Subject: Writing robots for museums, libraries and technical colleges

We are the joint purchasing office for our state museums, libraries and technical colleges. We want a six-axis robot arm that copies long texts, the Bible first, onto roll paper with a fountain pen in front of the public. After its exhibition years each arm goes to a college workshop for ordinary handling work. The framework is for 1,500 a year.

The wrist must reach 1.4 m from the column's centre, all round and with no blind sector. The flange must carry 16 kg, centred up to 150 mm ahead of it and 120 mm off its axis. With that load at full stretch, half a turn of the column may take 2 s. Writing happens about 1.1 m out, and strokes should repeat within 0.3 mm. The nib should press with about 1 N on paper that lies up to 3 mm uneven. The text uses some 3.5 ml of ink a day, and staff can refill every two weeks.

Colleges' tools need a flange to ISO 9409-1-50-7-M6. The control cabinet is a separate lot. It runs on 400 V, and its leads end in a size 24 B power plug and an M23 17-pole data plug. Workshops require IP65. Our older floors allow 370 kg in all, on a footing of at most 800 x 800 mm, held by M20 anchors.

Our technicians must be able to change any motor on site and set that joint's zero again, with hand tools and a probe.

Bids are scored mainly on price. We aim at 30,000 euros per arm with its pen, without cabinet. The maker we have in mind is a light-alloy founder and machine builder. Its steel moulds stop at parts of about 300 mm, and its fitters have a crane and an arbor press but no automated line.

## Design

**What the load does to each joint**

The 16 kg load decides the drives, and the pen decides how little play they may have. 16 kg is 157 N. I want the elbow still bent at 1.4 m, because a straight arm can't move its hand in or out. So I set the shoulder 260 mm ahead of the column's axis, the link arm at 680 mm and the forearm at 670 mm with a 35 mm drop. That gives 260 + 680 + 671 = 1,611 mm to the wrist centre. From there it is 158 mm to the flange.

With everything level, the payload hangs 680 + 670 + 158 + 150 = 1,658 mm from the shoulder and asks for 260 N m, or 264 N m with its offset turned outward. I estimate another 590 N m from the arm's own weight. A 9 N m motor through 125:1 at 85% gives 956 N m, so the shoulder holds about 850 N m with a tenth to spare. A counterbalance spring would ease it, but it adds a heavy, dangerous part to service, so I leave it out. The thin margin rests on an estimate, which must be worked out from the drawn masses before release.

The elbow needs 157 x 0.978 = 154 N m for the payload and about 95 N m for the wrist. A 5.5 N m motor at 125:1 gives 584 N m. At the wrist the load's lever is √(308² + 120²) = 331 mm, so roll and bend each see 52 N m plus about 5 N m for the fork. A 2 N m motor gives 123 N m at roll (75:1) and 67 N m at bend (42:1). The flange sees 157 x 0.12 = 19 N m and has 37 N m at 24:1.

The column lifts nothing but must swing about 177 kg m² at full stretch, by my estimate of the masses. I give it the shoulder's motor and reducer, and seen through 125:1 the motor's 2 kg rotor adds about 32 kg m². It reaches 156°/s, or 2.72 rad/s, in 209 x 2.72 / 956 = 0.59 s. Half a turn then takes 180 / 156 + 0.59 = 1.7 s. Six axes therefore need only three motor sizes, which helps the price.

**Play at the nib**

At 1.1 m, 0.3 mm is 0.94 of an arc minute. A planetary gearbox with three arc minutes of play would move the nib by 1 mm. I buy cycloidal reducers for all six joints. They also bring the main bearings that carry the first four joints and the flange, so the maker needs no large bearing seats of its own there.

The wrist motors could sit in the wrist. Their cores, windings, magnets and brakes alone weigh 3 x 1.57 = 4.7 kg, and moving them behind the elbow takes about 44 N m off it. So they stand at the forearm's rear and drive three coaxial shafts of 30, 20 and 10 mm. Two T5 belts turn the tubes, and the third motor turns the centre shaft directly. That shaft is 852 mm long and would whirl close to its top speed of about 2,600 rpm, so a bronze bush steadies it halfway.

The price is more gears before axis 6. Two bevel meshes with 0.04 mm of backlash at 12 mm radius and two spur meshes with 0.06 mm at 18 mm turn the flange by 0.00056 rad after the 24:1 reducer. The nib is 110 mm off the axis, so it moves 0.06 mm. Shims behind the bevels set their share of it.

**Castings the floor can bear**

Iron would be stiff and cheap. But the base's drum wall alone, 14 mm thick, 392 mm high and 225 mm in radius, holds 7.8 million mm³: 21 kg in aluminium and 56 kg in iron. In iron that one wall would add 35 kg, and with the load on I have only 22 kg left under the mass limit. So all castings are A356, aged to T6.

Milling from solid fails on price. The link arm would start as a block of about 930 x 300 x 202 mm, or 150 kg, for a part of well under 40 kg. I cast it in sand round one core instead. Base, column, forearm, neck, fork and connection box are also sand cast, because they are too large for the maker's steel moulds or need cores. They get about 3 mm of stock on most milled faces, and 1 to 3° of draft on most walls. Small open parts such as motor flanges, caps and covers go into gravity dies with about 2°. Motor housings are sawn from extrusions, one profile per size. Flat covers are laser cut.

The link arm is a box of about 172 x 140 mm with 9 mm walls. Allowing for its round corners, I take a section modulus of 200,000 mm³. The shoulder's full peak of 2,200 N m gives 11 MPa, and A356-T6 bears about 60 MPa in fatigue. It can therefore hang on one side of the column, with the motor on the other, and the forearm returns the load to the column's middle plane. A two-sided fork would cost another bearing and leave no room for that motor.

The base stands on a 700 mm square steel plate 25 mm thick. With the arm upright and the shoulder at its peak torque, I estimate an overturning moment of 4,000 N m. The anchors lie on an 850 mm circle, so one anchor on the diagonal takes at most 4,000 / 0.85 = 4.7 kN.

**Turning more than once round**

No blind sector means more than 360°, and a fixed stop can't allow that. I let a rib on the base drag a buffered pin along a slot in the column's plate, which ends the travel at ±186°. The controller stops at ±185°. Shoulder and elbow have polyurethane buffers. The wrist axes rely on the controller alone.

Fourteen leads leave the connection box through a split rubber block and lie in a rolling loop of 160 mm radius round the first reducer. They rise through the column's plate. Those for the forearm run in a 38 mm hose through the hollow link arm. Its bow at the elbow is only about 90 mm in radius, which keeps it close to the arm but bends it hard. The rolling loop's bend is tighter still, (362 - 248) / 2 = 57 mm at the bundle's middle and 57 - 14 = 43 mm at its innermost leads. Leads of 8 to 10 mm commonly need 60 to 75 mm in constant motion. Ones rated for these tighter bends must be found before release, or the trough deepened.

**The pen**

A rigid pen would dig in or lift off, so the pen sits in a rocker on a 6 mm pin. As it writes, the flange's axis dips by 10°. The nib is then 50 mm ahead of the pin, and 4° of swing gives 50 x 0.07 = 3.5 mm of height. But it is also 37 mm below the pin, so 3 mm of height shifts it by 3 x 37 / 50 = 2.2 mm. A guide in which the pen rises straight, without the rocker's 0.2 mm of side play, must replace the rocker. The spring acts at 42 mm, so 1 N at the nib takes 50 / 42 = 1.2 N. A syringe barrel above the flange holds ink 34 mm wide and 83.5 mm deep, or 76 ml. A needle valve meters it, since it needs no opening pressure. Disc, bracket and rocker are black-anodised aluminium.

**Building and servicing it**

Motors are built on the bench. The column goes onto the base with its reducer, then come link arm, forearm, shafts, belts and wrist motors, fork and tool, and last harness, oil and grease. The belts are laid and checked through a covered window, and their motors slide 2 mm either way in slots. The cast way clears a belt's back by 29 - 25.96 = 3 mm.

Each motor comes off with four screws and two plugs. The middle wrist motor also has a coupling screw, reached through a plug. At each joint a probe presses a sprung pin into a notch, and zero is where the pin sinks deepest. There is no sensor on the joint itself.

**Check against the request**

- **Volume:** to be tested in the first batches; the moulds and dies suit 1,500 a year.
- **Reach:** met, 1,611 mm, and ±185° leaves no blind sector.
- **Payload:** to be tested. The rated torque suffices on every axis, with a thin margin at the shoulder, but the reducers' bearing loads and the peak torques are still to be confirmed with their supplier.
- **Half turn:** met by calculation, 1.7 s.
- **Strokes within 0.3 mm:** missed on uneven paper, by the rocker's 2.2 mm, and to be tested on flat paper. This is my main doubt, as one arc minute at the column alone is 0.32 mm. The reducers must therefore be ordered with a stated play well below that, worked out for all six joints together, which may raise their price.
- **Uneven paper:** met for height, 3.5 mm. The 1 N is to be tested.
- **Ink:** met for volume, 76 / 3.5 = 21.7 days. The valve's feed over two weeks is to be tested, as 14 x 3.5 = 49 ml lower the ink by 54 mm and with it the pressure that drives the flow.
- **Flange, both plugs and 400 V:** met, with seven M6 threads and a 6 mm pin hole on a 50 mm circle, 24 B and M23 17-pole sockets, and 400 V motors.
- **IP65:** to be tested with dust and a water jet. Motors, gears and connection box are closed. The cable trough is open by a gap of 4 to 8 mm under the column's plate and by the slots through it, but it holds only sheathed leads, which run on in the open above the plate, and the first reducer, which is sealed like those of shoulder and elbow. Water runs from the trough down into the base. With a closed foot it would rise to the rubber block behind the connection box, 70 mm above the floor plate, so two grooves of 30 x 8 mm under the foot let it out. When it stands 40 mm high, 36 mm over their middle, they pass 0.6 x 480 mm² x 0.84 m/s = 14.5 litres a minute, and the test's jet gives 12.5.
- **Mass and footing:** met as drawn, 332 + 16 = 348 kg with the load, on 700 x 700 mm with M20 anchors. The other 22 kg must cover oil, grease and braces. The connection box and its sockets stand out 170 mm behind the plate, clear of the floor.
- **Motor change and zeroing:** missed, and to be tested on site once the arm has its braces. The brakes are inside the motors, so the arm or wrist must be propped before any motor but the column's comes off. For motors 2 and 3 the oil must be drained too. Each arm must come with adjustable braces that bolt across joints 2 to 6, so that nothing can drop on the technician; at the shoulder they must bear 850 N m. Their margin and their seats on the castings are still to be worked out, as a failed motor can leave its joint at any angle.
- **Public:** open. With the wrist bent to point the nib outward, the pen reaches 1,611 + √(393² + 110²) = 2,019 mm, and the model has no guard. The buyer must be asked who supplies an interlocked barrier.
- **Price:** not costed. Parts and fitting hours must be priced against the 30,000 euros before the bid. Three motor sizes, cast bodies and no counterbalance serve it.

The elbow hose's life is also to be tested.

The model below still lacks the braces and the pen's straight guide, and I can't release it before they are drawn, the shoulder's load is worked out and the rolling loop's leads are settled. The reducers' play isn't in it either, but that only has to be settled before they are ordered.

design.py (build123d, millimetres) builds the pieces and their assembly, and ends with product, the parts list, where each made piece names the folder of its shop programs. Its other words: bodies: what moves as one, the first standing still; joins: how the copies of a body hold; joints: a tree, each at 0 in the pose drawn; stops: copies that meet at the end of a range; couples: gears, screws, belts and cables; followers: pushed along until they touch; springs: their two ends; cables: drawn only; order: each copy with the way it comes from, and how far; show: about six seconds of the product at work; stands: false if it is held, hung or bolted down; mounted: what a wall, door or bench holds; pushed: stays until it is moved on; yearly: how many are made in a year; spec: the ratings, loads, sizes and flows of such a product; drives: what moves each axis; tools: tool points with their payload. Part 1 of 6:

FILE: design.py
"""Six-axis industrial arm, 16 kg class, with a fountain-pen tool."""
import functools
import math
from bisect import bisect
from collections import defaultdict, namedtuple
from itertools import accumulate

from build123d import *


# ---------------------------------------------------------------- axes and pose
# Each link has X along it, Y to the robot's left and Z up or back.
SHOULDER_HEIGHT, SHOULDER_AHEAD = 675, 260
LINK_LENGTH, ELBOW_DROP, FOREARM_LENGTH, WRIST_LENGTH = 680, 35, 670, 158
POSE = dict(a1=8, a2=-90, a3=142, a4=-27, a5=-45, a6=16)
LIMITS = dict(a1=(-185, 185), a2=(-155, 35), a3=(-130, 154), a4=(-350, 350), a5=(-130, 130), a6=(-350, 350))
OVERRUN = 1  # degrees from the controller's limit to the buffer, on axes 1 to 3
MASTERING = dict(a1=0, a2=-90, a3=150, a4=0, a5=90, a6=0)  # where each gauge pin drops into its notch

# ---------------------------------------------------------------- shop standards
DRAFT, DIE_DRAFT, STOCK, LEAD_IN, DRILL_POINT = 1.5, 2, 3, 0.5, 140
Metric = namedtuple("Metric", "pitch clearance head counterbore socket")
METRIC = {3: Metric(0.5, 3.4, 5.5, 6.5, 2.5), 4: Metric(0.7, 4.5, 7, 8, 3), 5: Metric(0.8, 5.5, 8.5, 10, 4), 6: Metric(1, 6.6, 10, 11, 5),
          8: Metric(1.25, 9, 13, 15, 6), 10: Metric(1.5, 11, 16, 18, 8), 12: Metric(1.75, 13.5, 18, 20, 10), 20: Metric(2.5, 22, 30, 42, 17)}
BEARINGS = {"6000": (10, 26, 8), "6001": (12, 28, 8), "6002": (15, 32, 9), "6004": (20, 42, 12), "6204": (20, 47, 14), "6205": (25, 52, 15),
            "6800": (10, 19, 5), "6804": (20, 32, 7), "6806": (30, 42, 7), "6809": (45, 58, 7)}
BEARING_GRIP, ALLOY_GRIP, SLIP, REGISTER_PLAY = 0.01, 0.025, 0.02, 0.12  # a bearing sits tighter in aluminium, which grows more as it warms
HOUSING_GRIPS = {"6000": BEARING_GRIP, "6800": -0.01, "6002": 0.02, "6804": 0.02}  # the thin 6800 is pressed on its shaft only, and so keeps its play
SEATS = {name: (d + BEARING_GRIP, outside - HOUSING_GRIPS.get(name, ALLOY_GRIP), width) for name, (d, outside, width) in BEARINGS.items()}  # shaft, housing, width
Wave = namedtuple("Wave", "outside bore sheet height newtons")
WAVE_WASHERS = {"6001": Wave(27.6, 23, 0.3, 1.4, 40), "6004": Wave(41.6, 35, 0.5, 2, 75)}  # at their working height
Circlip = namedtuple("Circlip", "groove thick slot lug back hole gap")  # DIN 471
CIRCLIPS = {10: Circlip(9.6, 1, 1.1, 3.3, 1.8, 1.5, 2.4), 20: Circlip(19, 1.2, 1.3, 4, 2.6, 2, 3.6), 30: Circlip(28.6, 1.5, 1.6, 5, 3.5, 2, 4.2)}
IDLER_CLIP = Circlip(27.2, 1.2, 1.3, 4.5, 2.8, 2, 6)  # DIN 472, for the bore of bearing 6000
WASHERS = {3: (3.2, 7, 0.5), 6: (6.4, 12, 1.6), 10: (10.5, 20, 2), 12: (13, 24, 2.5)}  # ISO 7089
SEALING_RINGS = {10: (14, 1), 16: (20, 1.5)}  # DIN 7603
Seal = namedtuple("Seal", "cord width depth")  # a cord and its groove
FACE_SEAL, FOAM_SEAL, OUTPUT_SEAL_D = Seal(2, 2.5, 1.55), Seal(3, 3, 2), 42  # squeezed by 22 and 33 percent
Key = namedtuple("Key", "width height length sunk")  # DIN 6885 A, by the shaft's diameter
KEYS = {10: Key(3, 3, 10, 1.8), 12: Key(4, 4, 12, 2.5), 15: Key(5, 5, 14, 3), 19: Key(6, 6, 20, 3.5), 24: Key(8, 7, 20, 4),
        20: Key(6, 4, 12, 1.8), 30: Key(8, 5, 14, 2)}  # the tubes take the low form, which fits a standard hub from a shallow seat
HUB_GRIP, SHRINK_FIT = 0.02, 0.08  # interference of keys, pins and pressed hubs, and of a stator in its warmed housing
Ring = namedtuple("Ring", "pcd count size start", defaults=[0])  # a circle of screws
Thread = namedtuple("Thread", "d pitch length")
OIL_PLUG, FILLER_PLUG, GAUGE_THREAD, SOCKET_THREAD = Thread(10, 1, 8), Thread(16, 1.5, 12), Thread(8, 1.25, 12), Thread(16, 1.5, 8)
CLAMP_STUD, BUFFER_STUD, THROUGH_PLATE, EARTH_STUD = Thread(8, 1.25, 12), Thread(6, 1, 8), Thread(8, 1.25, 14), Thread(6, 1, 9)
BUFFER = (22, 14)  # diameter, height

# ---------------------------------------------------------------- gauges; Z is 0 on a cartridge's seat and runs away from the notch
GAUGE_COLLAR, GAUGE_NECK, GAUGE_BORE, GAUGE_SPRING_BORE, GAUGE_HEAD_BORE, GAUGE_TRAVEL = (16, 6), (13, 18), 2.9, 5, 6.5, 4
GAUGE_PIN, GAUGE_POINT, GAUGE_TIP, GAUGE_HEAD, GAUGE_CLIP = 2.87, 1.5, 22, (6, 14, 16), (2.3, 6, 0.6)  # head: diameter, from, to; DIN 6799: groove, outside, thickness
GAUGE_SPRING, GAUGE_GAP, NOTCH = (4.6, 0.4, 2), 1, 2  # spring: outside, wire, seat; the pin's rest over the land; a 90 degree notch's depth
GAUGE_HOLDER, GAUGE_HEIGHT, HOLDER_BOLTS = (12, 36, 18), 12, [(0, -12.5), (0, 12.5)]
NOTCH_PLATE, NOTCH_BOLTS = (56, 20, 5), [(-38, 0), (-49, 0)]

# ---------------------------------------------------------------- servo motors
# Z runs from the flange's face to the rear. All sizes share their lengths
# On each motor the power and the resolver connector differ in thread and insert, so that neither plug enters the other's socket
Connector = namedtuple("Connector", "name size nut seat insert")  # size: the coupling thread, of pitch 1
LARGE_CONNECTORS = Connector("Motor", 23, 27, 28, "power insert, 4 + 4 poles, 630 V 20 A"), Connector("Resolver", 17, 21, 22, "signal insert, 12 poles, 60 V")
SMALL_CONNECTORS = Connector("Small motor", 17, 21, 22, "power insert, 4 + 3 poles, 630 V 9 A"), Connector("Small resolver", 12, 15, 22, "signal insert, 8 poles, 30 V")
Motor = namedtuple("Motor", "name square spigot bolts notch tie tie_size stator rotor shaft reach connectors front rear seal steps brake brake_bolts sockets torque holding")
MAIN_MOTOR = Motor("Main", 150, 130, Ring(165, 4, 10, 45), 10, (66, 36), 5, 132, 84, 24, 45, LARGE_CONNECTORS, "6205", "6004", 40, (31, 38, 32, 24), 116, Ring(92, 3, 5), ((-20, 133), (20, 133)), 9, 22)
ELBOW_MOTOR = Motor("Elbow", 130, 110, Ring(145, 4, 8, 45), 8.5, (57, 31), 5, 114, 68, 19, 36, LARGE_CONNECTORS, "6204", "6004", 35, (26, 38, 32, 24), 98, Ring(78, 3, 5), ((0, 36), (0, 133)), 5.5, 12)
WRIST_MOTOR = Motor("Wrist", 76, 60, Ring(85, 4, 5, 45), 6.5, (33, 17), 4, 64, 38, 12, 30, SMALL_CONNECTORS, "6002", "6001", 26, (19, 24, 20, 15), 50, Ring(39, 3, 3), ((-13, 133), (13, 133)), 2, 3.2)
MOTOR_SPIGOT, MOTOR_FLANGE, MOTOR_REGISTER, MOTOR_HUB, SEAL_WIDTH = 3, 14, 3, 24, 7
STACK_FROM, STACK_TO, END_WINDING, AIR_GAP = 46, 102, 13, 0.6
HOUSING_END, BRAKE_FROM, BRAKE_TO, SHIELD_END, CAP_END, CAP_CROWN, CAP_WALL = 118, 120, 148, 165, 182, 190, 5
REAR_BEARING_AT, PINION_SCREW_AT = BRAKE_TO + 0.5, 16  # the screw lies ahead of the flange's face
TIE_LENGTH, TIE_END, NUTS = 185, 188, {4: (7, 3.2), 5: (8, 4.7)}
RESOLVER_D, RESOLVER_BORE, RESOLVER_LENGTH, RESOLVER_SUNK, RESOLVER_EAR, RESOLVER_BOLTS = 37, 10, 18, 2, 2.5, Ring(54, 2, 3, 90)
SOCKET_COLLAR, SOCKET_NOSE, PLUG_BEND, PLUG_REACH = 5, 9, 34, 48

# ---------------------------------------------------------------- cycloidal reducers
# Z runs from the output face to the input end
Reducer = namedtuple("Reducer", "name ratio torque length carrier disc nose body flange flange_z case_from bolts output thread race pillars bore kg")
MAIN_REDUCER = Reducer("Main", 125, 1080, 92, 160, 26, 198, 198, 244, (28, 50), 8, Ring(222, 12, 10, 15), Ring(128, 12, 12, 15), 21, 10, Ring(96, 9, 24), 30, 17.4)
ELBOW_REDUCER = Reducer("Elbow", 125, 600, 76, 124, 23, 152, 152, 194, (32, 52), 8, Ring(174, 12, 8, 15), Ring(98, 9, 10), 20, 8, Ring(74, 9, 18), 24, 9.3)
ROLL_REDUCER = Reducer("Roll", 75, 160, 62, 122, 15, 133, 130, 162, (10, 22), 3, Ring(146, 20, 5, 9), Ring(108, 12, 6), 12, 6, Ring(78, 8, 12), 40, 5.2)
BEND_REDUCER = Reducer("Bend", 42, 110, 40, 78, 8, 90, 90, 110, (23, 31), 4, Ring(100, 8, 4, 22.5), Ring(64, 8, 4, 22.5), 0, 4, Ring(64, 8, 7, 22.5), 24, 1.8)
FLANGE_REDUCER = Reducer("Flange", 24, 50, 45, 64, 12, 84, 74, 104, (14, 24), 3, Ring(93, 12, 4, 15), Ring(50, 8, 4, 22.5), 10, 4, Ring(42, 6, 7), 16, 1.3)
RUNNING_GAP, SPUR_STAGE, SPUR_RATIO, PILOT, O_RING_CORD, BEND_WALL, BEND_SPIGOT = 0.2, 16, 3.1, 3, 3, 3, 5

# ---------------------------------------------------------------- floor plate, base, connection box
FLOOR_SIZE, FLOOR_THICK, ANCHORS = 700, 25, Ring(850, 4, 20, 45)
FOOT_BOLTS, FOOT_R, FOOT_SEAT, FOOT_DOWELS = Ring(560, 4, 20, 45), 44, 28, Ring(486, 2, 12)
BASE_TOP, TROUGH_FLOOR, BASE_WALL, PEDESTAL_PLATE, TROUGH_HOLE, BASE_RIBS = 392, 212, 14, 22, (-160, 0, 72), 6
PAD_FACE, PAD_WIDTH, PAD_TOP, BOX_MIDDLE, BOX_WINDOW, BOX_BOLTS = -258, 170, 188, 110, (96, 80), (136, 100)
HATCH_AT, HATCH_COVER, HATCH_WINDOW, HATCH_BOLTS = (-232, 0, 291), (156, 150, 3), (116, 110), (136, 128)  # opens the trough to a hand
DRAIN_AT, DRAIN_WELL, STOP_RIB = (-96, 0, 287), 12, (262, 20)  # of reducer 1, behind the hatch; the rib's outer radius and thickness
BOX_END, BOX_WIDTH, BOX_HEIGHT, BOX_WALL, BOX_FRONT, LID_THICK, LID_BOLTS = -486, 330, 160, 8, 10, 6, (310, 140)
BOX_CORNER, PAD_SEAL, BOX_EARTH = 32, (156, 122, 12), (0, 50)
TRANSIT_SUNK, TRANSIT_THICK, TRANSIT_PITCH, TRANSIT_CORNER = 4, 20, (17, 22), 16  # seals and grips the leads behind the box
LEADS = (10, 6, 10, 6, 9, 6, 8, 6, 8, 6, 8, 6, 5, 3.5)  # diameters: power and resolver of axes 1 to 6, earth, brake 3
LOOP_R, LOOP_CLAMP, LOOP_BEND = 160, 224, 345  # the harness' rolling loop: radius, and angles of its clamps and its bend
POWER_AT, POWER_CUTOUT, POWER_BOLTS, DATA_AT, DATA_THREAD = (-85, -25), (108, 34), (130, 32), (-85, 40), Thread(20, 1.5, 8)
BOARD_AT, BOARD_SIZE, BOARD_THICK, BOARD_HOLES, STANDOFF = (68, 0), (150, 100), 1.6, (140, 90), 12

# ---------------------------------------------------------------- column
PLATE_R, PLATE_OFFSET, PLATE_UNDER, PLATE_TOP = 272, 36, 396, 418
PLATE_RIBS = [(145, 275, 12), (-74, 294, 12), (151, -182, 22), (-74, -200, 12)]  # x, y of the outer end, height
COLLAR_R, COLLAR_TOP_R, COLLAR_WALL, COLLAR_TOP, COLLAR_MIDDLE, COLLAR_SLOPE, COLLAR_RIGHT = 168, 148, 12, 740, 590, 38, 540
MOTOR1_FACE, TOWER_R, TOWER_ROOF, GEAR_BOSS_R, WELL_DRAIN = 450, 112, 32, 128, 10
DRUM_R, DRUM_CROWN, DRUM_RIGHT, DRUM_LEFT, DRUM_RIM, DRUM_WEB, DISH_FLOOR, DRUM_FRONT_ANGLE, MOTOR2_FACE = 160, 133, -12, 76, 13, 20, 50, -52, 90
LEG_RIM, LEG_BLEND, COLLAR_FRONT = 36, 24, 128  # the rim at the leg's foot; the blends into plate and collar; a flat inside the collar, which thickens it
MAIN_INPUT_GAP, OIL_PORTS = 60, Ring(180, 2, 10, 90)  # from a main motor's face to its reducer
SLOT = [(-285, -25), (-172, -25, 12), (-172, 50, 22), (-224, 50, 22), (-224, 25, 3), (-285, 25)]  # L-shaped way for the harness
SLOT_SEAT, SLOT_COVER, SLOT_BOLTS, HOSE_CLAMP_AT = 413, (-243, 0, 34, 110, 3), [(-243, -42), (-243, 42)], (20, -205)
COLUMN_EARTHS = {"column": (-171, -99, 120), "to link arm": (-150, -130, 290), "to forearm": (-122, -156, 320)}  # a stud for each lead: x, y, heading
LINK_EARTH, LINK_CLIP, GAUGE1_AT = (-32, -24), (-32, 6), (221, 200)  # the last: radius, angle
DRAG_AT, DRAG_PIN, DRAG_HEAD, DRAG_RING, DRAG_PLAY = (250, 148), (20, 39), (44, 6), (40, 21.3, 34.5), 0.15  # radius, angle; diameters and lengths; the ring's underside
DRAG_GUIDE, DRAG_FLATS, DRAG_RING_BORE = 13, 30, 19.6  # the plate's thickness between head and ring; the head's width; the ring is stretched over the pin
STOP2_R, STOP2_Y, STOP2_WIDTH, STOP2_END = 150, -50, 36, -63  # the lug under the shoulder, with a buffer on each side
PClip = namedtuple("PClip", "d width band screw_at end")
P_CLIP = PClip(5, 10, 1.2, 10.5, 15.5)

# ---------------------------------------------------------------- link arm
LINK_PARTING, LINK_OUTER, LINK_END_FACE, LINK_END_SLOPE = -140, -240, -188, 18
LINK_ROWS = [(0, 124, -238, -98), (110, 118, -240, -98), (250, 99, -240, -100), (400, 86, -240, -100), (540, 85, -236, -100), (680, 93, -228, -100)]  # x, half depth, outer y, inner y
LINK_ROOM = [(40, 96, -205, -108), (150, 102, -220, -108), (250, 90, -231, -109), (400, 77, -231, -109), (500, 74, -227, -114), (580, 70, -205, -129), (650, 66, -180, -130)]
LOWER_HUB_R, UPPER_HUB_R, HUB_WALL, LOWER_SKIRT, UPPER_SKIRT, LOWER_PLATE, UPPER_PLATE = 135, 103, 12, -38, -81.5, 22, 18
LIFT_BOSS, LIFT_THREAD = (34, 114), Thread(16, 2, 32)  # for an eye bolt DIN 580 M16, which bears 700 kg, and 500 kg at a slant; the boss is widened to hold it
STOP3_R, STOP3_Y, STOP3_ANGLE, STOP3_RIB = 115, -78, 88, 24  # the angle runs from the link's end toward its front; the buffers stand close to the forearm, in its lug's way
LINK_CLAMPS = [(90, -122), (604, -132)]  # x and y of the hose's two holders in the cups

# ---------------------------------------------------------------- forearm
FOREARM_ROWS = [(-178, 120, 44, 5), (-130, 117, 44, 4.5), (-40, 103, 50, 3.5), (40, 84, 62, 2.8), (110, 69, 65, 2.2), (180, 61, 61, 2), (260, 56, 56, 2), (330, 53, 53, 2), (368, 52, 52, 2)]  # x, half height, half width, fullness
FOREARM_ROOM = [(-225, 108, 30, 4), (-150, 108, 30, 4), (-110, 105, 35, 4), (-40, 95, 42, 3.3), (40, 76, 54, 2.7), (110, 61, 57, 2.2), (180, 53, 53, 2), (260, 48, 48, 2), (330, 45, 45, 2), (430, 45, 45, 2)]
FOREARM_REAR, FOREARM_FRONT, FOREARM_FLANGE, WRIST_R, WRIST_PILOT, WRIST_BOLTS = -170, 378, 14, 79, 100, Ring(138, 8, 6, 22.5)
ELBOW_R, ELBOW_SEAT, ELBOW_LEFT, ELBOW_WALL, MOTOR3_FACE, MOTOR3_TURN, SHAFT_SEAL = 103, -56, 32, (-29, -19), 58, -45, (30, 47)
ELBOW_RIM = -80  # the collar round reducer 3
ELBOW_HAUNCH = 10  # inside, where the arm's right wall meets the drum behind that collar
WEB = (-122, -110)  # carries the outer tube
CLAMP_AT, CLAMP_SEAT, CLAMP_POST, HOSE_D, CLAMP_SIZE = 168, 66, 12, 38, (56, 34)
EARTH_AT, GAUGE3_AT, ELBOW_PLUG_AT = (-12, 58), (-50, 45), (-5, 90)  # y, and angle from the forearm's axis
OIL_WAY, OIL_RIB = (68, 6), (24, 30)  # from that plug to reducer 3: radius and diameter; the rib that it runs in
LOAD_HOLES, LOAD_SEAT, LOAD_PAD = [(219, -10, 6, 12), (251, -10, 6, 12), (251, 12, 8, 20)], 54, (58, 24)  # for the user's fittings: x, y, thread, spot face
STOP3_ROOT = 48  # where the stop's lug begins, to the right
REAR_SCREWS, REAR_SCREW_SEAT = [(-158, -13), (-158, 13)], 117  # they blank two holes for a cable bracket
MOTOR3_WALL, MOTOR3_BOSS = 9, (22, 26)  # left under the motor's seat; diameter and depth of the bosses for its screws
BELT_COVER_AT, BELT_COVER, BELT_WINDOW, BELT_COVER_BOLTS = (-141, -41.5, 0), (56, 114, 2), (37, 92, 8.5, (-5.5, 0)), (35, 103, None, (3.5, 0))
PLATE_DOWELS, COUPLING_PORT = [(37, -30), (37, 30)], (-191.5, -37.5, 0)
MOTOR_PITCH, MOTOR_PLATE, MOTOR_PLATE_SIZE, LANTERN, MOTOR_PLATE_BOLTS = 80, 12, (90, 242, 24), 40, (74, 128)

# ---------------------------------------------------------------- wrist drive
OUTER_TUBE, MIDDLE_TUBE, CENTRE_SHAFT, NEEDLE = (30, 3.5), (20, 3.5), 10, (14, 10)
PULLEY_TEETH, BELT_PITCH, BELT_WIDTH, PULLEY_WIDTH, PULLEY_FLANGE, BELT5_AT, BELT4_AT = 32, 5, 10, 15, 54, -160.5, -137.5
TUBE_HUB, MOTOR_PULLEY_HUB, HUB_SCREW_AT, BELT_TRAVEL, PULLEY_LEAD_IN = (42, 6), 28, 5, 2, 2.2
BELT_BACK, BELT_GAP, BELT_WAY_SLOPE = 0.5, 3, 30  # a belt's back over its pitch line; the cast way's room round it, and the angle at which the way runs out
OUTER_SEAL, MIDDLE_SEAL = (20, 26, 4), (10, 14, 3)  # in the front end of each tube, on the shaft inside it
STEADY, THRUST_WASHER, END_FLOAT = (10.15, 12.9, 16), (10.2, 18, 1), 0.1  # bore, outside, length; float at each face
COUPLING_D, COUPLING_LENGTH, COUPLING_AT, COUPLING_SCREW_AT, COUPLING_SCREW_ANGLE = 22, 27, -207, 11, 200
Bevel = namedtuple("Bevel", "module teeth face bore hub back nose screw_at")
LARGE_BEVEL, SMALL_BEVEL = Bevel(1.5, 30, 9, 20, 30, 37, 23.5, 31), Bevel(1, 24, 5, 10, 17, 22, 12.6, 17.5)
SPUR_MODULE, SPUR_TEETH, IDLER_TEETH, SPUR_FROM, SPUR_WIDTH, SPUR_HUB = 1.5, 24, 28, 67, 10, 16
# Each gear is thinned by half of its mesh's backlash of 0.04 module. Axis 6 then loses (2 x 0.04 / 12 + 2 x 0.06 / 18) / 24 rad, 0.06 mm at the nib
BACKLASH, BEVEL_BACKLASH, SHIM = 0.03, 0.02, 0.2
IDLER_AT = SPUR_MODULE * (SPUR_TEETH + IDLER_TEETH) / 2
IDLER_HUB, IDLER_FROM, IDLER_BEARING_AT = 32, SPUR_FROM - 2.5, SPUR_FROM + 1  # the hub carries the groove for its circlip
CROSS_AT = 2 * IDLER_AT
SLEEVE_D, TRUNNION_D, TRUNNION_END, TRUNNION_BOLTS, SHAFT_TIP, TRUNNION_COLLAR = 28, 45, 62, Ring(36, 4, 4, 45), 9, (48, 2.7)
TRUNNION_SEAL = (TRUNNION_D, 52, 4)  # in the right cheek, between its bearing and the open gap to the neck

# ---------------------------------------------------------------- wrist
NECK_REAR, NECK_SEAT, HEAD_R, HEAD_SIDE, HEAD_BORE = -170, -136, 42, 45, 52
NECK_ROWS = [(-182, 66, 66, 2), (-138, 66, 66, 2), (-116, 57, 65, 2), (-95, 48, 59, 2.1), (-74, 40, 49, 2.3), (-55, 34, 44, 2.6), (-22, 32, 42, 3)]  # x, half height, half width, fullness
NECK_POCKET, FILLER_AT, FILLER_SEAT, HEAD_PLUG = (47, 46, -70), -118, 50, (0, -7, 38.5)  # pocket: width, floor, front end
GAUGE4_AT, WRIST_PLUG_AT, END_CAP_AT = 454, 422, 32
GREASE_WAYS, GREASE_WAY_D, NOTCH5_LAND = [(0, -21), (0, 21)], 6, 46.5  # from the neck's filler past its bearing to the bevels
NOTCH5_SPOT = (20, 7)  # diameter and depth of the spot face over which gauge pin 5 passes
CHEEK_INNER, CHEEK_R, CHEEK_LEFT, CHEEK_RIGHT, OVAL_R, OVAL_FRONT_R, NOSE_FACE, BRIDGE_FROM = 47, 60, 84, -80, 55, 44, 122, 52
NOSE_ROWS = [(20, -72, 78, 50, 4), (55, -72, 86, 47, 4), (80, -70, 82, 47, 3.4), (102, -62, 66, 50, 2.5), (116, -54, 55, 52, 2.05), (130, -52, 52, 52, 2)]  # x, right y, left y, half height, fullness
SIDE_COVER, SIDE_COVER_BOLTS, CHEEK_COVER_END = 16, [(-31, 31), (-31, -31), (39, 39), (39, -39), (103, 24), (103, -24)], 95
GAUGE5_AT, GAUGE6_AT, GAUGE_PLATE, GAUGE_PLATE_BOLTS = 64.5, 148, (64, 16, 8), [(-40, 0), (-50, 0)]
FORK_PLUGS = [("-Z", (85, 0, -24), 13.5), ("+Y", (72, 81, 8), 74), ("-Z", (60, -70, -44), 20)]  # side, seat and depth: two to the bevels of axis 6, one to the spur gears
FLANGE_THICK, FLANGE_SPIGOT, FLANGE_RECESS, FLANGE_HOLES, FLANGE_PIN = 12, 63, 31.5, Ring(50, 8, 6, 90), 6  # ISO 9409-1-50-7-M6

# ---------------------------------------------------------------- pen tool
# X runs forward from the flange's face, Z up.
DISC_D, DISC_THICK, DISC_BOLTS, BRACKET_BOLTS = 105, 20, Ring(50, 4, 6, 45), [(0, -19), (0, -34)]
BRACKET_WIDTH, BRACKET_LEG, BRACKET_UNDER, CLEVIS = 28, 20, -86, 18.2
BRACKET = [(20, -12, 1), (20, BRACKET_UNDER, 2), (130, BRACKET_UNDER, 2), (142, -78, 6.5), (180, -96, 2), (193, -78, 2), (151, -42, 2), (138, -52), (126, -64, 6.5), (40, -64, 6.5), (40, -12, 2)]
PIVOT, PIVOT_D, PIVOT_LENGTH, PEN_SLANT, PEN_OFFSET, PEN_D, PEN_SPAN, PEN_SWING = (180, -82), 6, 45, 50, 24, 13, (-68, 57), 4
ROCKER_WIDTH, ROCKER_BAR, ROCKER_HEEL, ROCKER_TAIL, SPRING_AT, SPRING_SEAT, SPRING_D, SPRING_WIRE = 18, 12, 9, (14, 17), -42, -2, 7, 0.45
FEELERS, FEELER = [28, 58], (4, 35, 10)  # two screws with lock nuts under the bracket: size, length, depth
PEN_STOP = (5, 20, 6.1)  # the pin inside the spring, on which the rocker's swing ends
POST_D, POST_FROM, SYRINGE_D, SYRINGE_AT, SYRINGE_SPAN, HOLDER_THICK, HOLDER_R = 8, 34, 37, 38, (91, 219), 12, 22
POST_AT, POST_LEAN, INK_LEVEL, STOPPER_AT, VALVE_SPAN = 9.5, 15, 85, 100, (-30, -8)  # the last three from the syringe's floor

FEATURES = []  # what was machined, in order; the programs are written from it


# ================================================================ sketching and lofting
def facing(way, *origin):
    """The plane through a point that looks along +X, -Y and so on."""
    normal = [int(way[0] + "1") * (axis == way[1]) for axis in "XYZ"]
    return Plane(origin or (0, 0, 0), x_dir=(0, 1, 0) if way[1] == "X" else (1, 0, 0), z_dir=normal)


def turned_by(plane, angle):
    return Plane(plane.location * Rot(0, 0, angle))


def polar(r, angle):
    return r * math.cos(math.radians(angle)), r * math.sin(math.radians(angle))


def spots(ring):
    return [polar(ring.pcd / 2, ring.start + 360 * k / ring.count) for k in range(ring.count)]


def corners(width, height, radius=None, at=(0, 0)):
    return [(at[0] + i * width / 2, at[1] + j * height / 2, *([radius] if radius else [])) for i, j in ((1, 1), (-1, 1), (-1, -1), (1, -1))]


def oval(r0, r1, length):
    """The corners of an outline round two circles, the first at the origin."""
    lean = math.asin((r0 - r1) / length)
    rear, front = r0 / math.tan(math.pi / 4 - lean / 2), r1 * math.tan(math.pi / 4 - lean / 2)
    return [(-r0, rear, r0), (-r0, -rear, r0), (length + r1, -front, r1), (length + r1, front, r1)]


def outline(points):
    """A closed wire through corners (x, y) or (x, y, radius)."""
    bends = []
    for before, here, after in zip(points[-1:] + points[:-1], points, points[1:] + points[:1]):
        p = Vector(*here[:2])
        if len(here) == 2:
            bends.append([p])
            continue
        a, b = (Vector(*before[:2]) - p).normalized(), (Vector(*after[:2]) - p).normalized()
        half = math.acos(a.dot(b)) / 2
        bends.append([p + a * (here[2] / math.tan(half)), p + (a + b).normalized() * (here[2] / math.sin(half) - here[2]), p + b * (here[2] / math.tan(half))])
    edges = []
    for bend, following in zip(bends, bends[1:] + bends[:1]):
        edges += [Edge.make_three_point_arc(*bend)] if len(bend) == 3 else []
        edges += [Edge.make_line(bend[-1], following[0])] if (bend[-1] - following[0]).length > 1e-5 else []
    return Wire(edges)


def inset(points, by):
    """The corners of a counter-clockwise outline, drawn in all round."""
    moved = []
    for before, here, after in zip(points[-1:] + points[:-1], points, points[1:] + points[:1]):
        a, b = (Vector(*here[:2]) - Vector(*before[:2])).normalized(), (Vector(*after[:2]) - Vector(*here[:2])).normalized()
        p = Vector(*here[:2]) + Vector(-a.Y - b.Y, a.X + b.X) * (by / (1 + a.dot(b)))
        moved.append((p.X, p.Y, *[max(r - by * math.copysign(1, a.cross(b).Z), 0.5) for r in here[2:]]))
    return moved


def rise(length, angle=DRAFT):
    return length * math.tan(math.radians(angle))


def prism(points, plane, depth, draft=0):
    """An outline drawn along the plane's normal, narrowing by the draft."""
    if not draft:
        return Solid.extrude(plane * Face(outline(points)), plane.z_dir * depth)
    return Solid.make_loft([plane * outline(points), plane.offset(depth) * outline(inset(points, rise(abs(depth), draft)))], ruled=True)


def spun(profile, plane=Plane.XY):
    """A section (r, z) or (r, z, radius) revolved about the plane's normal."""
    return plane * Solid.revolve(Plane.XZ * Face(outline(profile)), 360, Axis.Z)


def rod(d, start, end, plane=Plane.XY, at=(0, 0)):
    return plane * Pos(*at, min(start, end)) * Solid.make_cylinder(d / 2, abs(end - start))


def tube(d, bore, start, end, plane=Plane.XY):
    return spun([(bore / 2, start), (d / 2, start), (d / 2, end), (bore / 2, end)], plane)


def plug(d, start, end, plane=Plane.XY, edge=2, draft=DRAFT):
    """A round boss or pocket that narrows from start to end and has a rounded edge there."""
    return spun([(0, start), (d / 2, start), (d / 2 - rise(abs(end - start), draft), end, edge), (0, end)], plane)


def lug(points, plane, length, true_at, draft=DRAFT):
    """A cast rib drawn from the plane, whose counter-clockwise outline holds at that distance from it."""
    return prism(inset(points, -rise(true_at, draft)), plane, length, draft)


def mirrored(points):
    return [(x, -y, *r) for x, y, *r in points[::-1]]


def roof(plane, pull, reach):
    """All that lies over a face, sloping away from the parting on both sides: it gives draft to a face along the pull."""
    across = Plane(plane.origin, x_dir=pull, z_dir=Vector(pull).cross(plane.z_dir))
    return prism([(-reach, -rise(reach)), (0, 0), (reach, -rise(reach)), (reach, 30), (-reach, 30)], across.offset(-2 * reach), 4 * reach)


def section(x, y0, y1, z0, z1, n, mid):
    """A full ellipse across X, widest at mid and leaning in from there by the draft."""
    y, half, edges = (y0 + y1) / 2, (y1 - y0) / 2, []
    for high in (z1 - mid, z0 - mid):
        lean = rise(abs(high)) * min(n - 2, 1)
        turns = [k * math.pi / 400 for k in range(401)]
        lift = [abs(math.sin(t)) ** (2 / n) if 0 < k < 400 else 0 for k, t in enumerate(turns)]
        fine = [Vector(x, y + (half - lean * r) * math.copysign(abs(math.cos(t)) ** (2 / n), math.cos(t)), mid + high * r) for t, r in zip(turns, lift)]
        run = [0, *accumulate((b - a).length for a, b in zip(fine, fine[1:]))]
        places = [(bisect(run, s := run[-1] * k / 16) - 1, s) for k in range(1, 16)]
        points = [fine[0], *(fine[i] + (fine[i + 1] - fine[i]) * ((s - run[i]) / (run[i + 1] - run[i])) for i, s in places), fine[-1]]
        ways = [Vector(0, -lean, way * high).normalized() * (run[-1] / 16) for way in (1, -1)]
        edges.append(Edge.make_spline(points, ways, parameters=list(range(17)), scale=False))
    return Wire(edges)


def lofted(rows, mid=0, at=Plane.XY, count=16):
    """A smooth solid along X through rows (x, y0, y1, z0, z1, fullness), laid at even steps so that it doesn't bulge."""
    rates = [[(v - u) / (b[0] - a[0]) for u, v in zip(a, b)] for a, b in zip(rows, rows[1:])]
    slopes = [rates[0], *([2 * p * q / (p + q) if p * q > 0 else 0 for p, q in zip(a, b)] for a, b in zip(rates, rates[1:])), rates[-1]]
    wires = []
    for i in range(count):
        x = rows[0][0] + (rows[-1][0] - rows[0][0]) * i / (count - 1)
        k = min(bisect([row[0] for row in rows], x), len(rows) - 1) - 1
        h = rows[k + 1][0] - rows[k][0]
        t = (x - rows[k][0]) / h
        row = [(1 + 2 * t) * (1 - t) ** 2 * a + t * (1 - t) ** 2 * h * p + t * t * (3 - 2 * t) * b + t * t * (t - 1) * h * q for a, b, p, q in zip(rows[k], rows[k + 1], slopes[k], slopes[k + 1])]
        wires.append(at * section(*row, mid))
    return Solid.make_loft(wires)


def limb(rows, grown=0):
    """A loft that is symmetric both ways, through rows (x, half height, half width, fullness), parted at y = 0."""
    return lofted([(x, -h - grown, h + grown, -w - grown, w + grown, n) for x, h, w, n in rows], at=facing("+Y"))


# ================================================================ machined features
# Each cuts the part that is being built. Its plane lies on the finished face and looks at the tool.
def machine(kind, plane, cuts, **sizes):
    FEATURES.append(dict(kind=kind, plane=plane, **sizes))
    add(cuts, mode=Mode.SUBTRACT)


def face(plane, size, hole=0, stock=2 * STOCK):
    """Faces an open pad: a circle of that diameter or a rectangle (width, height), with the hole that it has already."""
    machine("face", plane, prism(corners(*size), plane, stock + 1) if isinstance(size, tuple) else rod(size, 0, stock + 1, plane), size=size, hole=hole, stock=stock)


def bore(plane, d, depth, hole=0, fit=False, at=(0, 0)):
    """A round pocket; a fit is finished to H7 and has a lead-in."""
    plane = plane.shift_origin(plane.from_local_coords(at))
    mouth = [(d / 2, -LEAD_IN), (d / 2 + LEAD_IN, 0)] if fit else [(d / 2, 0)]
    machine("bore", plane, spun([(0, -depth), (d / 2, -depth), *mouth, (0, 0)], plane), d=d, depth=depth, hole=hole, fit=fit)


def line_bore(plane, mouth, d):
    """A fit that is finished from behind, in the set-up of the seat that it must run in line with. Only its lead-in is cut from its mouth."""
    depth = (mouth.origin - plane.origin).length + STOCK + 1
    machine("bore", plane, rod(d, -depth, 0, plane), d=d, depth=depth, hole=d - 8, fit=True, lead_in=False)
    machine("lead_in", mouth, spun([(0, -LEAD_IN), (d / 2, -LEAD_IN), (d / 2 + LEAD_IN, 0), (0, 0)], mouth), d=d)


def spigot(plane, d, height, outer, fit=True):
    """Faces a pad down round a pilot of that height; a fit is finished to h7 and has a lead-in."""
    tip = [(d / 2 - LEAD_IN, height), (d / 2, height - LEAD_IN)] if fit else [(d / 2, height)]
    machine("spigot", plane, spun([(d / 2, 0), (outer / 2, 0), (outer / 2, height), *tip], plane), d=d, height=height, outer=outer, fit=fit)


def pocket(plane, points, depth):
    """Clears a counter-clockwise outline from that height down to the plane."""
    machine("pocket", plane, prism(points, plane, depth), points=points, depth=depth)


def groove(plane, line, seal=FACE_SEAL):
    """A seal's groove in a face, along a circle of that diameter or an outline."""
    if isinstance(line, list):
        cut = prism(inset(line, -seal.width / 2), plane, -seal.depth).cut(prism(inset(line, seal.width / 2), plane, -seal.depth))
    else:
        cut = tube(line + seal.width, line - seal.width, -seal.depth, 0, plane)
    machine("groove", plane, cut, line=line, seal=seal)


def back_face(plane, d, outer, width):
    """Faces the hidden side of a flange, from its rim in to a diameter."""
    machine("back", plane, tube(outer + 2, d, 0, width, plane), d=d, outer=outer, width=width)


def slab(points, plane, depth):
    """Starts a part as an outline milled from a block, from the plane down."""
    FEATURES.append(dict(kind="profile", plane=plane, points=points, depth=depth))
    add(prism(points, plane, -depth))


def spot_face(plane, points, d, depth):
    """Flat seats on the plane, sunk from that height."""
    machine("spot", plane, [rod(d, 0, depth, plane, p) for p in points], points=points, d=d, depth=depth)


def drill_section(d, depth):
    return [(0, -depth - d / 2 / math.tan(math.radians(DRILL_POINT / 2))), (d / 2, -depth)]


def drill(plane, points, d, depth, ream=False, above=0):
    """Holes to a depth under the plane, through what stands above it. A reamed hole is drilled 0.2 under size and 1 deeper."""
    shape = [*drill_section(d - 0.2, depth + 1), (d / 2 - 0.1, -depth), (d / 2, -depth)] if ream else drill_section(d, depth)
    machine("drill", plane, [spun([*shape, (d / 2, above), (0, above)], plane * Pos(*p)) for p in points], points=points, d=d, depth=depth, ream=ream, above=above)


def tap(plane, points, d, depth, pitch=None, drilled=None):
    """Tapped holes, drilled three pitches deeper unless they lead further."""
    pitch = pitch or METRIC[d].pitch
    core, drilled = round((d - pitch) * 10 + 0.01) / 10, drilled or depth + 3 * pitch
    shape = [*drill_section(core, drilled), (core / 2, -depth), (d / 2, -depth), (d / 2, 0), (0, 0)]
    machine("tap", plane, [spun(shape, plane * Pos(*p)) for p in points], points=points, d=d, depth=depth, pitch=pitch, core=core, drilled=drilled)


def clear(plane, ring, depth):
    """Clearance holes for a circle of screws."""
    drill(plane, spots(ring), METRIC[ring.size].clearance, depth + 1)


def port(plane, thread, seat, sunk, drilled=None, at=(0, 0)):
    """A spot-faced, tapped hole for a plug, gauge or socket."""
    spot_face(plane, [at], seat, sunk)
    tap(plane, [at], thread.d, thread.length + 2 * thread.pitch, thread.pitch, drilled)


def notch(plane, length=0):
    """The vee into which a gauge pin drops: a groove along X that runs out at both ends or, without a length, a cone."""
    across = Plane(plane.origin, x_dir=plane.y_dir, z_dir=plane.x_dir).offset(-length / 2)
    cut = prism([(-NOTCH - 1, 1), (0, -NOTCH), (NOTCH + 1, 1)], across, length) if length else spun([(0, -NOTCH), (NOTCH + 1, 1), (0, 1)], plane)
    machine("notch", plane, cut, length=length)


def holder_seat(plane):
    """For a gauge holder, whose pin points along -X."""
    pocket(plane, corners(GAUGE_HOLDER[0] + 2, GAUGE_HOLDER[1] + 10, 4.5), 4)
    tap(plane, HOLDER_BOLTS, 4, 8.5)


def buffer_plane(frame, r, y, height, way):
    """The seat of a buffer that looks along +Y (way 1) or -Y of a frame about a joint's axis."""
    return Plane(frame.location * Pos(r, y, height) * Rot(-90 * way, 0, 0))


def key_plane(d, z):
    """The floor of a keyway on the +X side of a shaft along Z."""
    return Plane((d / 2 - KEYS[d].sunk, 0, z), x_dir=(0, 0, 1), z_dir=(1, 0, 0))


def keyway(d, z):
    """A P9 slot, tight on its key."""
    plane, key = key_plane(d, z), KEYS[d]._replace(width=KEYS[d].width - HUB_GRIP)
    machine("keyway", plane, prism(corners(key.length, key.width, key.width / 2), plane, key.sunk + 0.5), key=key)


def keyway_top(d):
    return d / 2 + KEYS[d].height - KEYS[d].sunk + 0.2


def hub_keyway(d, start, end):
    """The slot in a hub's bore, on its +X side."""
    return prism(corners(keyway_top(d), KEYS[d].width, at=(keyway_top(d) / 2, 0)), Plane.XY.offset(start), end - start)


def turn(profile, plane=Plane.XY):
    """Revolves a turned section (r, z)."""
    FEATURES.append(dict(kind="turn", plane=plane, profile=profile))
    add(spun(profile, plane))


def stepped(steps, edge=LEAD_IN):
    """One side of a turned section from steps (diameter, from, to), with every outer corner chamfered."""
    points = []
    for k, (d, start, end) in enumerate(steps):
        low, high = k == 0 or steps[k - 1][0] < d - 2 * edge - 0.1, k == len(steps) - 1 or steps[k + 1][0] < d - 2 * edge - 0.1
        points += [(d / 2 - edge, start), (d / 2, start + edge)] if low and d else [(d / 2, start)]
        points += [(d / 2, end - edge), (d / 2 - edge, end)] if high and d else [(d / 2, end)]
    return points


def shaft_section(steps, bores=()):
    """A turned section with chamfered steps outside and, if it is hollow, inside. A bore of 0 is a closed web."""
    inside = [(-r, z) for r, z in stepped([(-d, start, end) for d, start, end in bores])] if bores else [(0, steps[0][1]), (0, steps[-1][2])]
    return stepped(steps) + inside[::-1]


def cast(blank):
    """Starts a part from its casting: the outer body less the cores."""
    outer, cores = blank
    add(outer)
    if cores:
        add(cores, mode=Mode.SUBTRACT)


# ================================================================ base
REDUCER1_OUT = MOTOR1_FACE - MAIN_INPUT_GAP - MAIN_REDUCER.length
REDUCER1_SEAT = REDUCER1_OUT + MAIN_REDUCER.flange_z[1]
REDUCER2_OUT = DRUM_RIGHT - MAIN_REDUCER.flange_z[1]
REDUCER3_OUT = ELBOW_SEAT - ELBOW_REDUCER.flange_z[1]
BUSHING_SEAT = facing("+Z", *TROUGH_HOLE[:2], TROUGH_FLOOR - 2)
LID, PAD = facing("-X", BOX_END - LID_THICK, 0, BOX_MIDDLE), facing("-X", PAD_FACE, 0, BOX_MIDDLE)
LID_SEAL = corners(BOX_WIDTH - BOX_WALL, BOX_HEIGHT - BOX_WALL, BOX_CORNER + BOX_WALL / 2)
LOWER_CLAMP_SEAT, UPPER_CLAMP_SEAT = facing("+Z", *polar(LOOP_R, LOOP_CLAMP), TROUGH_FLOOR - 2), facing("-Z", *polar(LOOP_R, LOOP_CLAMP), PLATE_UNDER + 4)
HATCH, DRAIN = facing("-X", *HATCH_AT), facing("-X", *DRAIN_AT)
GAUGE_REACH = GAUGE_TIP + GAUGE_GAP  # from a cartridge's seat to the land round its notch


def make_floor_plate():
    top = facing("+Z", 0, 0, FLOOR_THICK)
    with BuildPart() as plate:
        with BuildSketch():
            RectangleRounded(FLOOR_SIZE, FLOOR_SIZE, 10)
        extrude(amount=FLOOR_THICK)
        clear(top, ANCHORS, FLOOR_THICK)
        tap(top, spots(FOOT_BOLTS), FOOT_BOLTS.size, FLOOR_THICK + 5)
        drill(top, spots(FOOT_DOWELS), FOOT_DOWELS.size - HUB_GRIP, FLOOR_THICK + 1, ream=True)
    return plate.part

@functools.cache
def base_blank():
    """A drum with a trough for the harness loop round the pedestal of reducer 1."""
    pedestal, under = REDUCER1_OUT + PILOT + STOCK, TROUGH_FLOOR - BASE_WALL
    ceiling = REDUCER1_OUT - PEDESTAL_PLATE - 2
    with BuildPart() as blank:
        add(spun([(0, -STOCK), (255, -STOCK), (254, FOOT_SEAT, 5), (234, FOOT_SEAT + 2, 8), (226, BASE_TOP + 2, 3), (216, BASE_TOP + 2, 3), (212, TROUGH_FLOOR, 10),
                  (116, TROUGH_FLOOR, 10), (96, pedestal, 4), (0, pedestal)]))
        for k in range(FOOT_BOLTS.count):
            foot = [(226, -62), (FOOT_BOLTS.pcd / 2 + FOOT_R, -FOOT_R + 4, FOOT_R - 8), (FOOT_BOLTS.pcd / 2 + FOOT_R, FOOT_R - 4, FOOT_R - 8), (226, 62)]
            add(prism(foot, Plane.XY.offset(-STOCK).rotated((0, 0, FOOT_BOLTS.start + 90 * k)), FOOT_SEAT + 2 * STOCK + 1, 3))
        add(prism(corners(64, PAD_WIDTH + 8, 8, (PAD_FACE + 26.5, 0)), Plane.XY.offset(-STOCK), PAD_TOP + STOCK, 1.1))
        hatch_top = HATCH_AT[2] + HATCH_COVER[1] / 2 + 4
        add(prism(corners(36, HATCH_COVER[0] + 14, 6, (HATCH_AT[0] + 11.5, 0)), Plane.XY.offset(PAD_TOP - 8), hatch_top - PAD_TOP + 8, 1.1).cut(rod(440, 0, BASE_TOP)))
        rib = corners(STOP_RIB[0] - 224, STOP_RIB[1], 4, ((STOP_RIB[0] + 224) / 2, 0))
        add(lug(rib, turned_by(Plane.XY.offset(-STOCK), DRAG_AT[1] + 180), BASE_TOP + STOCK, BASE_TOP, 1.1))
    with BuildPart() as core:
        add(spun([(0, -50), (218, -50), (221, -STOCK), (216, under, 10), (104, under, 8), (84, ceiling, 6), (0, ceiling)]))
        add(prism(corners(BOX_WINDOW[0] - 2 * STOCK, BOX_WINDOW[1] - 2 * STOCK, 14), facing("-X", -200, 0, BOX_MIDDLE), -200 - PAD_FACE - 6, 1))
        for k in range(BASE_RIBS):
            add(prism(corners(118, 14, 3, (169, 0)), Plane.XY.offset(under + 4).rotated((0, 0, 30 + 360 * k / BASE_RIBS)), -70, 2), mode=Mode.SUBTRACT)
    return blank.part, [core.part]


def make_base():
    top, inside = facing("+Z", 0, 0, REDUCER1_OUT + PILOT), facing("-Z", 0, 0, REDUCER1_OUT - PEDESTAL_PLATE)
    with BuildPart() as base:
        cast(base_blank())
        face(facing("-Z"), (540, 514))
        for side in (1, -1):  # lets out the water that comes down from the trough
            pocket(facing("-Z", 0, 0, 8), corners(30, 60, 10.5, (0, side * 238)), 8)
        drill(facing("-Z"), spots(FOOT_DOWELS), FOOT_DOWELS.size + 0.1, 21, ream=True)
        clear(facing("-Z"), FOOT_BOLTS, FOOT_SEAT + 5)
        bore(inside.offset(2), MAIN_REDUCER.output.pcd + 27, 2)
        rim = facing("+Z", 0, 0, BASE_TOP)
        face(rim, 454, hole=422, stock=3)
        notch(Plane(turned_by(rim, GAUGE1_AT[1] + MASTERING["a1"]).location * Pos(GAUGE1_AT[0], 0, 0)), 16)
        face(top, 200)
        bore(top, MAIN_REDUCER.carrier, PILOT, fit=True)
        clear(top.offset(-PILOT), MAIN_REDUCER.output, PEDESTAL_PLATE)
        groove(top.offset(-PILOT), OUTPUT_SEAL_D)
        drill(top.offset(-PILOT), [(0, 0)], DRAIN_WELL, REDUCER1_OUT - DRAIN_AT[2] + 3)
        port(LOWER_CLAMP_SEAT, THROUGH_PLATE, 20, 4)
        bore(BUSHING_SEAT.offset(6), TROUGH_HOLE[2] + 8, 6)
        bore(BUSHING_SEAT, TROUGH_HOLE[2], BASE_WALL + 3)
        spot_face(facing("+Z", 0, 0, FOOT_SEAT), spots(FOOT_BOLTS), 40, 5)
        face(PAD.shift_origin((PAD_FACE, 0, PAD_TOP / 2)), (PAD_WIDTH + 14, PAD_TOP + 10))
        pocket(PAD.offset(-48), corners(*BOX_WINDOW, TRANSIT_CORNER), 48)
        tap(PAD, corners(*BOX_BOLTS), 8, 18)
        face(HATCH, (HATCH_COVER[0] + 40, HATCH_COVER[1] + 14))
        pocket(HATCH.offset(-29), corners(*HATCH_WINDOW, 16), 29)
        tap(HATCH, corners(*HATCH_BOLTS), 6, 12)
        port(DRAIN, OIL_PLUG, 16, 8, drilled=-DRAIN_AT[0])
    return base.part


def flat_cover(size, bolts, screw):
    width, height, thick = size
    with BuildPart() as cover:
        with BuildSketch():
            RectangleRounded(width, height, 8)
            with Locations(corners(*bolts)):
                Circle(METRIC[screw].clearance / 2, mode=Mode.SUBTRACT)
        extrude(amount=thick)
    return cover.part


def make_hatch_cover():
    return flat_cover(HATCH_COVER, HATCH_BOLTS, 6)


@functools.cache
def box_blank():
    mouth, depth = facing("+X", BOX_END - STOCK, 0, BOX_MIDDLE), PAD_FACE - BOX_END + STOCK
    with BuildPart() as blank:
        add(prism(corners(BOX_WIDTH, BOX_HEIGHT, 12), mouth, depth - 2, 1))
        add(prism(corners(PAD_WIDTH, BOX_HEIGHT - 20, 10), mouth.offset(depth - 4), STOCK + 4, 5))
    room = corners(BOX_WIDTH - 2 * BOX_WALL, BOX_HEIGHT - 2 * BOX_WALL, BOX_CORNER)
    with BuildPart() as core:
        add(prism(room, mouth, depth - BOX_FRONT, 1))
        fillet(core.edges().group_by(Axis.X)[-1], 3)
        add(prism(room, mouth, -50, 3))
    return blank.part, [core.part]


def make_connection_box():
    front, mouth = facing("+X", PAD_FACE, 0, BOX_MIDDLE), facing("-X", BOX_END, 0, BOX_MIDDLE)
    with BuildPart() as box:
        cast(box_blank())
        face(front, (PAD_WIDTH + 4, BOX_HEIGHT - 16))
        pocket(front.offset(-BOX_FRONT - 1), corners(*BOX_WINDOW, TRANSIT_CORNER), BOX_FRONT + 1)
        drill(front, corners(*BOX_BOLTS), METRIC[8].clearance, BOX_FRONT + 1)
        tap(front, [BOX_EARTH], EARTH_STUD.d, BOX_FRONT + 2)
        groove(front, corners(*PAD_SEAL), FOAM_SEAL)
        face(mouth, (BOX_WIDTH + 4, BOX_HEIGHT + 4))
        groove(mouth, LID_SEAL, FOAM_SEAL)
        tap(mouth, corners(*LID_BOLTS), 5, 16)
    return box.part


def make_box_lid():
    top = facing("+Z")
    with BuildPart() as lid:
        with BuildSketch():
            RectangleRounded(BOX_WIDTH, BOX_HEIGHT, 12)
            with Locations(POWER_AT):
                RectangleRounded(*POWER_CUTOUT, 3, mode=Mode.SUBTRACT)
            with Locations(corners(*LID_BOLTS)):
                Circle(METRIC[5].clearance / 2, mode=Mode.SUBTRACT)
        extrude(amount=-LID_THICK)
        drill(top, corners(*BOARD_HOLES, at=BOARD_AT), METRIC[3].clearance, LID_THICK + 1)
        tap(top, corners(*POWER_BOLTS, at=POWER_AT), 4, LID_THICK + 2)
        tap(top, [DATA_AT], DATA_THREAD.d, LID_THICK + 3, DATA_THREAD.pitch)
    return lid.part


def make_resolver_board():
    with BuildPart() as board:
        with BuildSketch():
            Rectangle(*BOARD_SIZE)
            with Locations(corners(*BOARD_HOLES)):
                Circle(3.2 / 2, mode=Mode.SUBTRACT)
        extrude(amount=BOARD_THICK)
    return board.part


# ================================================================ column
SHOULDER = facing("+Y", SHOULDER_AHEAD, 0, SHOULDER_HEIGHT)
GAUGE1_SEAT = facing("+Z", *polar(*GAUGE1_AT), BASE_TOP + GAUGE_REACH)
GAUGE2_SEAT = turned_by(facing("+Z", SHOULDER_AHEAD, 1, SHOULDER_HEIGHT + DRUM_CROWN - 3), 90)
HOSE_SEAT = facing("+Z", *HOSE_CLAMP_AT, SLOT_SEAT)
EARTH_SEATS = {name: facing("+Z", x, y, SLOT_SEAT) for name, (x, y, _) in COLUMN_EARTHS.items()}
# Axis 1 turns more than once round, so its stop is dragged along a slot by the base's rib until the slot ends
DRAG_SEAT, DRAG_PAST = turned_by(facing("+Z", *polar(*DRAG_AT), SLOT_SEAT), DRAG_AT[1]), math.radians(LIMITS["a1"][1] + OVERRUN - 180)
DRAG_TRAVEL = round(((STOP_RIB[1] + DRAG_RING[0]) / 2 + DRAG_AT[0] * math.sin(DRAG_PAST)) / math.cos(DRAG_PAST), 1)
STOP2_ANGLE = 90  # from the front downward
STOP2 = turned_by(SHOULDER, STOP2_ANGLE)
STOP2_SEATS = [buffer_plane(STOP2, STOP2_R, way * STOP2_WIDTH / 2, STOP2_Y, way) for way in (-1, 1)]
CROWN_SCREW = facing("+Z", SHOULDER_AHEAD - 10, 46, SHOULDER_HEIGHT + DRUM_CROWN - 3)  # blanks a hole for a cable bracket
MOTOR_SEAL_D = MAIN_MOTOR.spigot + 10


def upright(y, drawn_in, widened=0):
    """The shoulder's outline at y: the drum, and the leg that carries it down to the plate. Inside, the rim widens toward the foot."""
    r, floor = DRUM_R - drawn_in, PLATE_TOP - 10 + drawn_in / 2
    front, chin, nose, rear = (Vector(SHOULDER_AHEAD + x, y, SHOULDER_HEIGHT + z) for x, z in (polar(r, angle) for angle in (DRUM_FRONT_ANGLE, DRUM_FRONT_ANGLE / 2, 0, 180)))
    crown = Edge.make_ellipse(r, DRUM_CROWN - drawn_in, facing("-Y", SHOULDER_AHEAD, y, SHOULDER_HEIGHT), 0, 180)
    lean = math.radians(-DRUM_FRONT_ANGLE)
    toe = Vector(front.X - (front.Z - floor) * math.tan(lean) - widened / math.cos(lean), y, floor)
    heel = Vector(rear.X, y, floor)
    return Wire([Edge.make_three_point_arc(front, chin, nose), crown, Edge.make_line(rear, heel), Edge.make_line(heel, toe), Edge.make_line(toe, front)])


def motor_plinth(motor, plane, height):
    side = motor.square + 2 * rise(height, 2)
    return prism(corners(side, side, motor.square / 9), plane, height, 2)
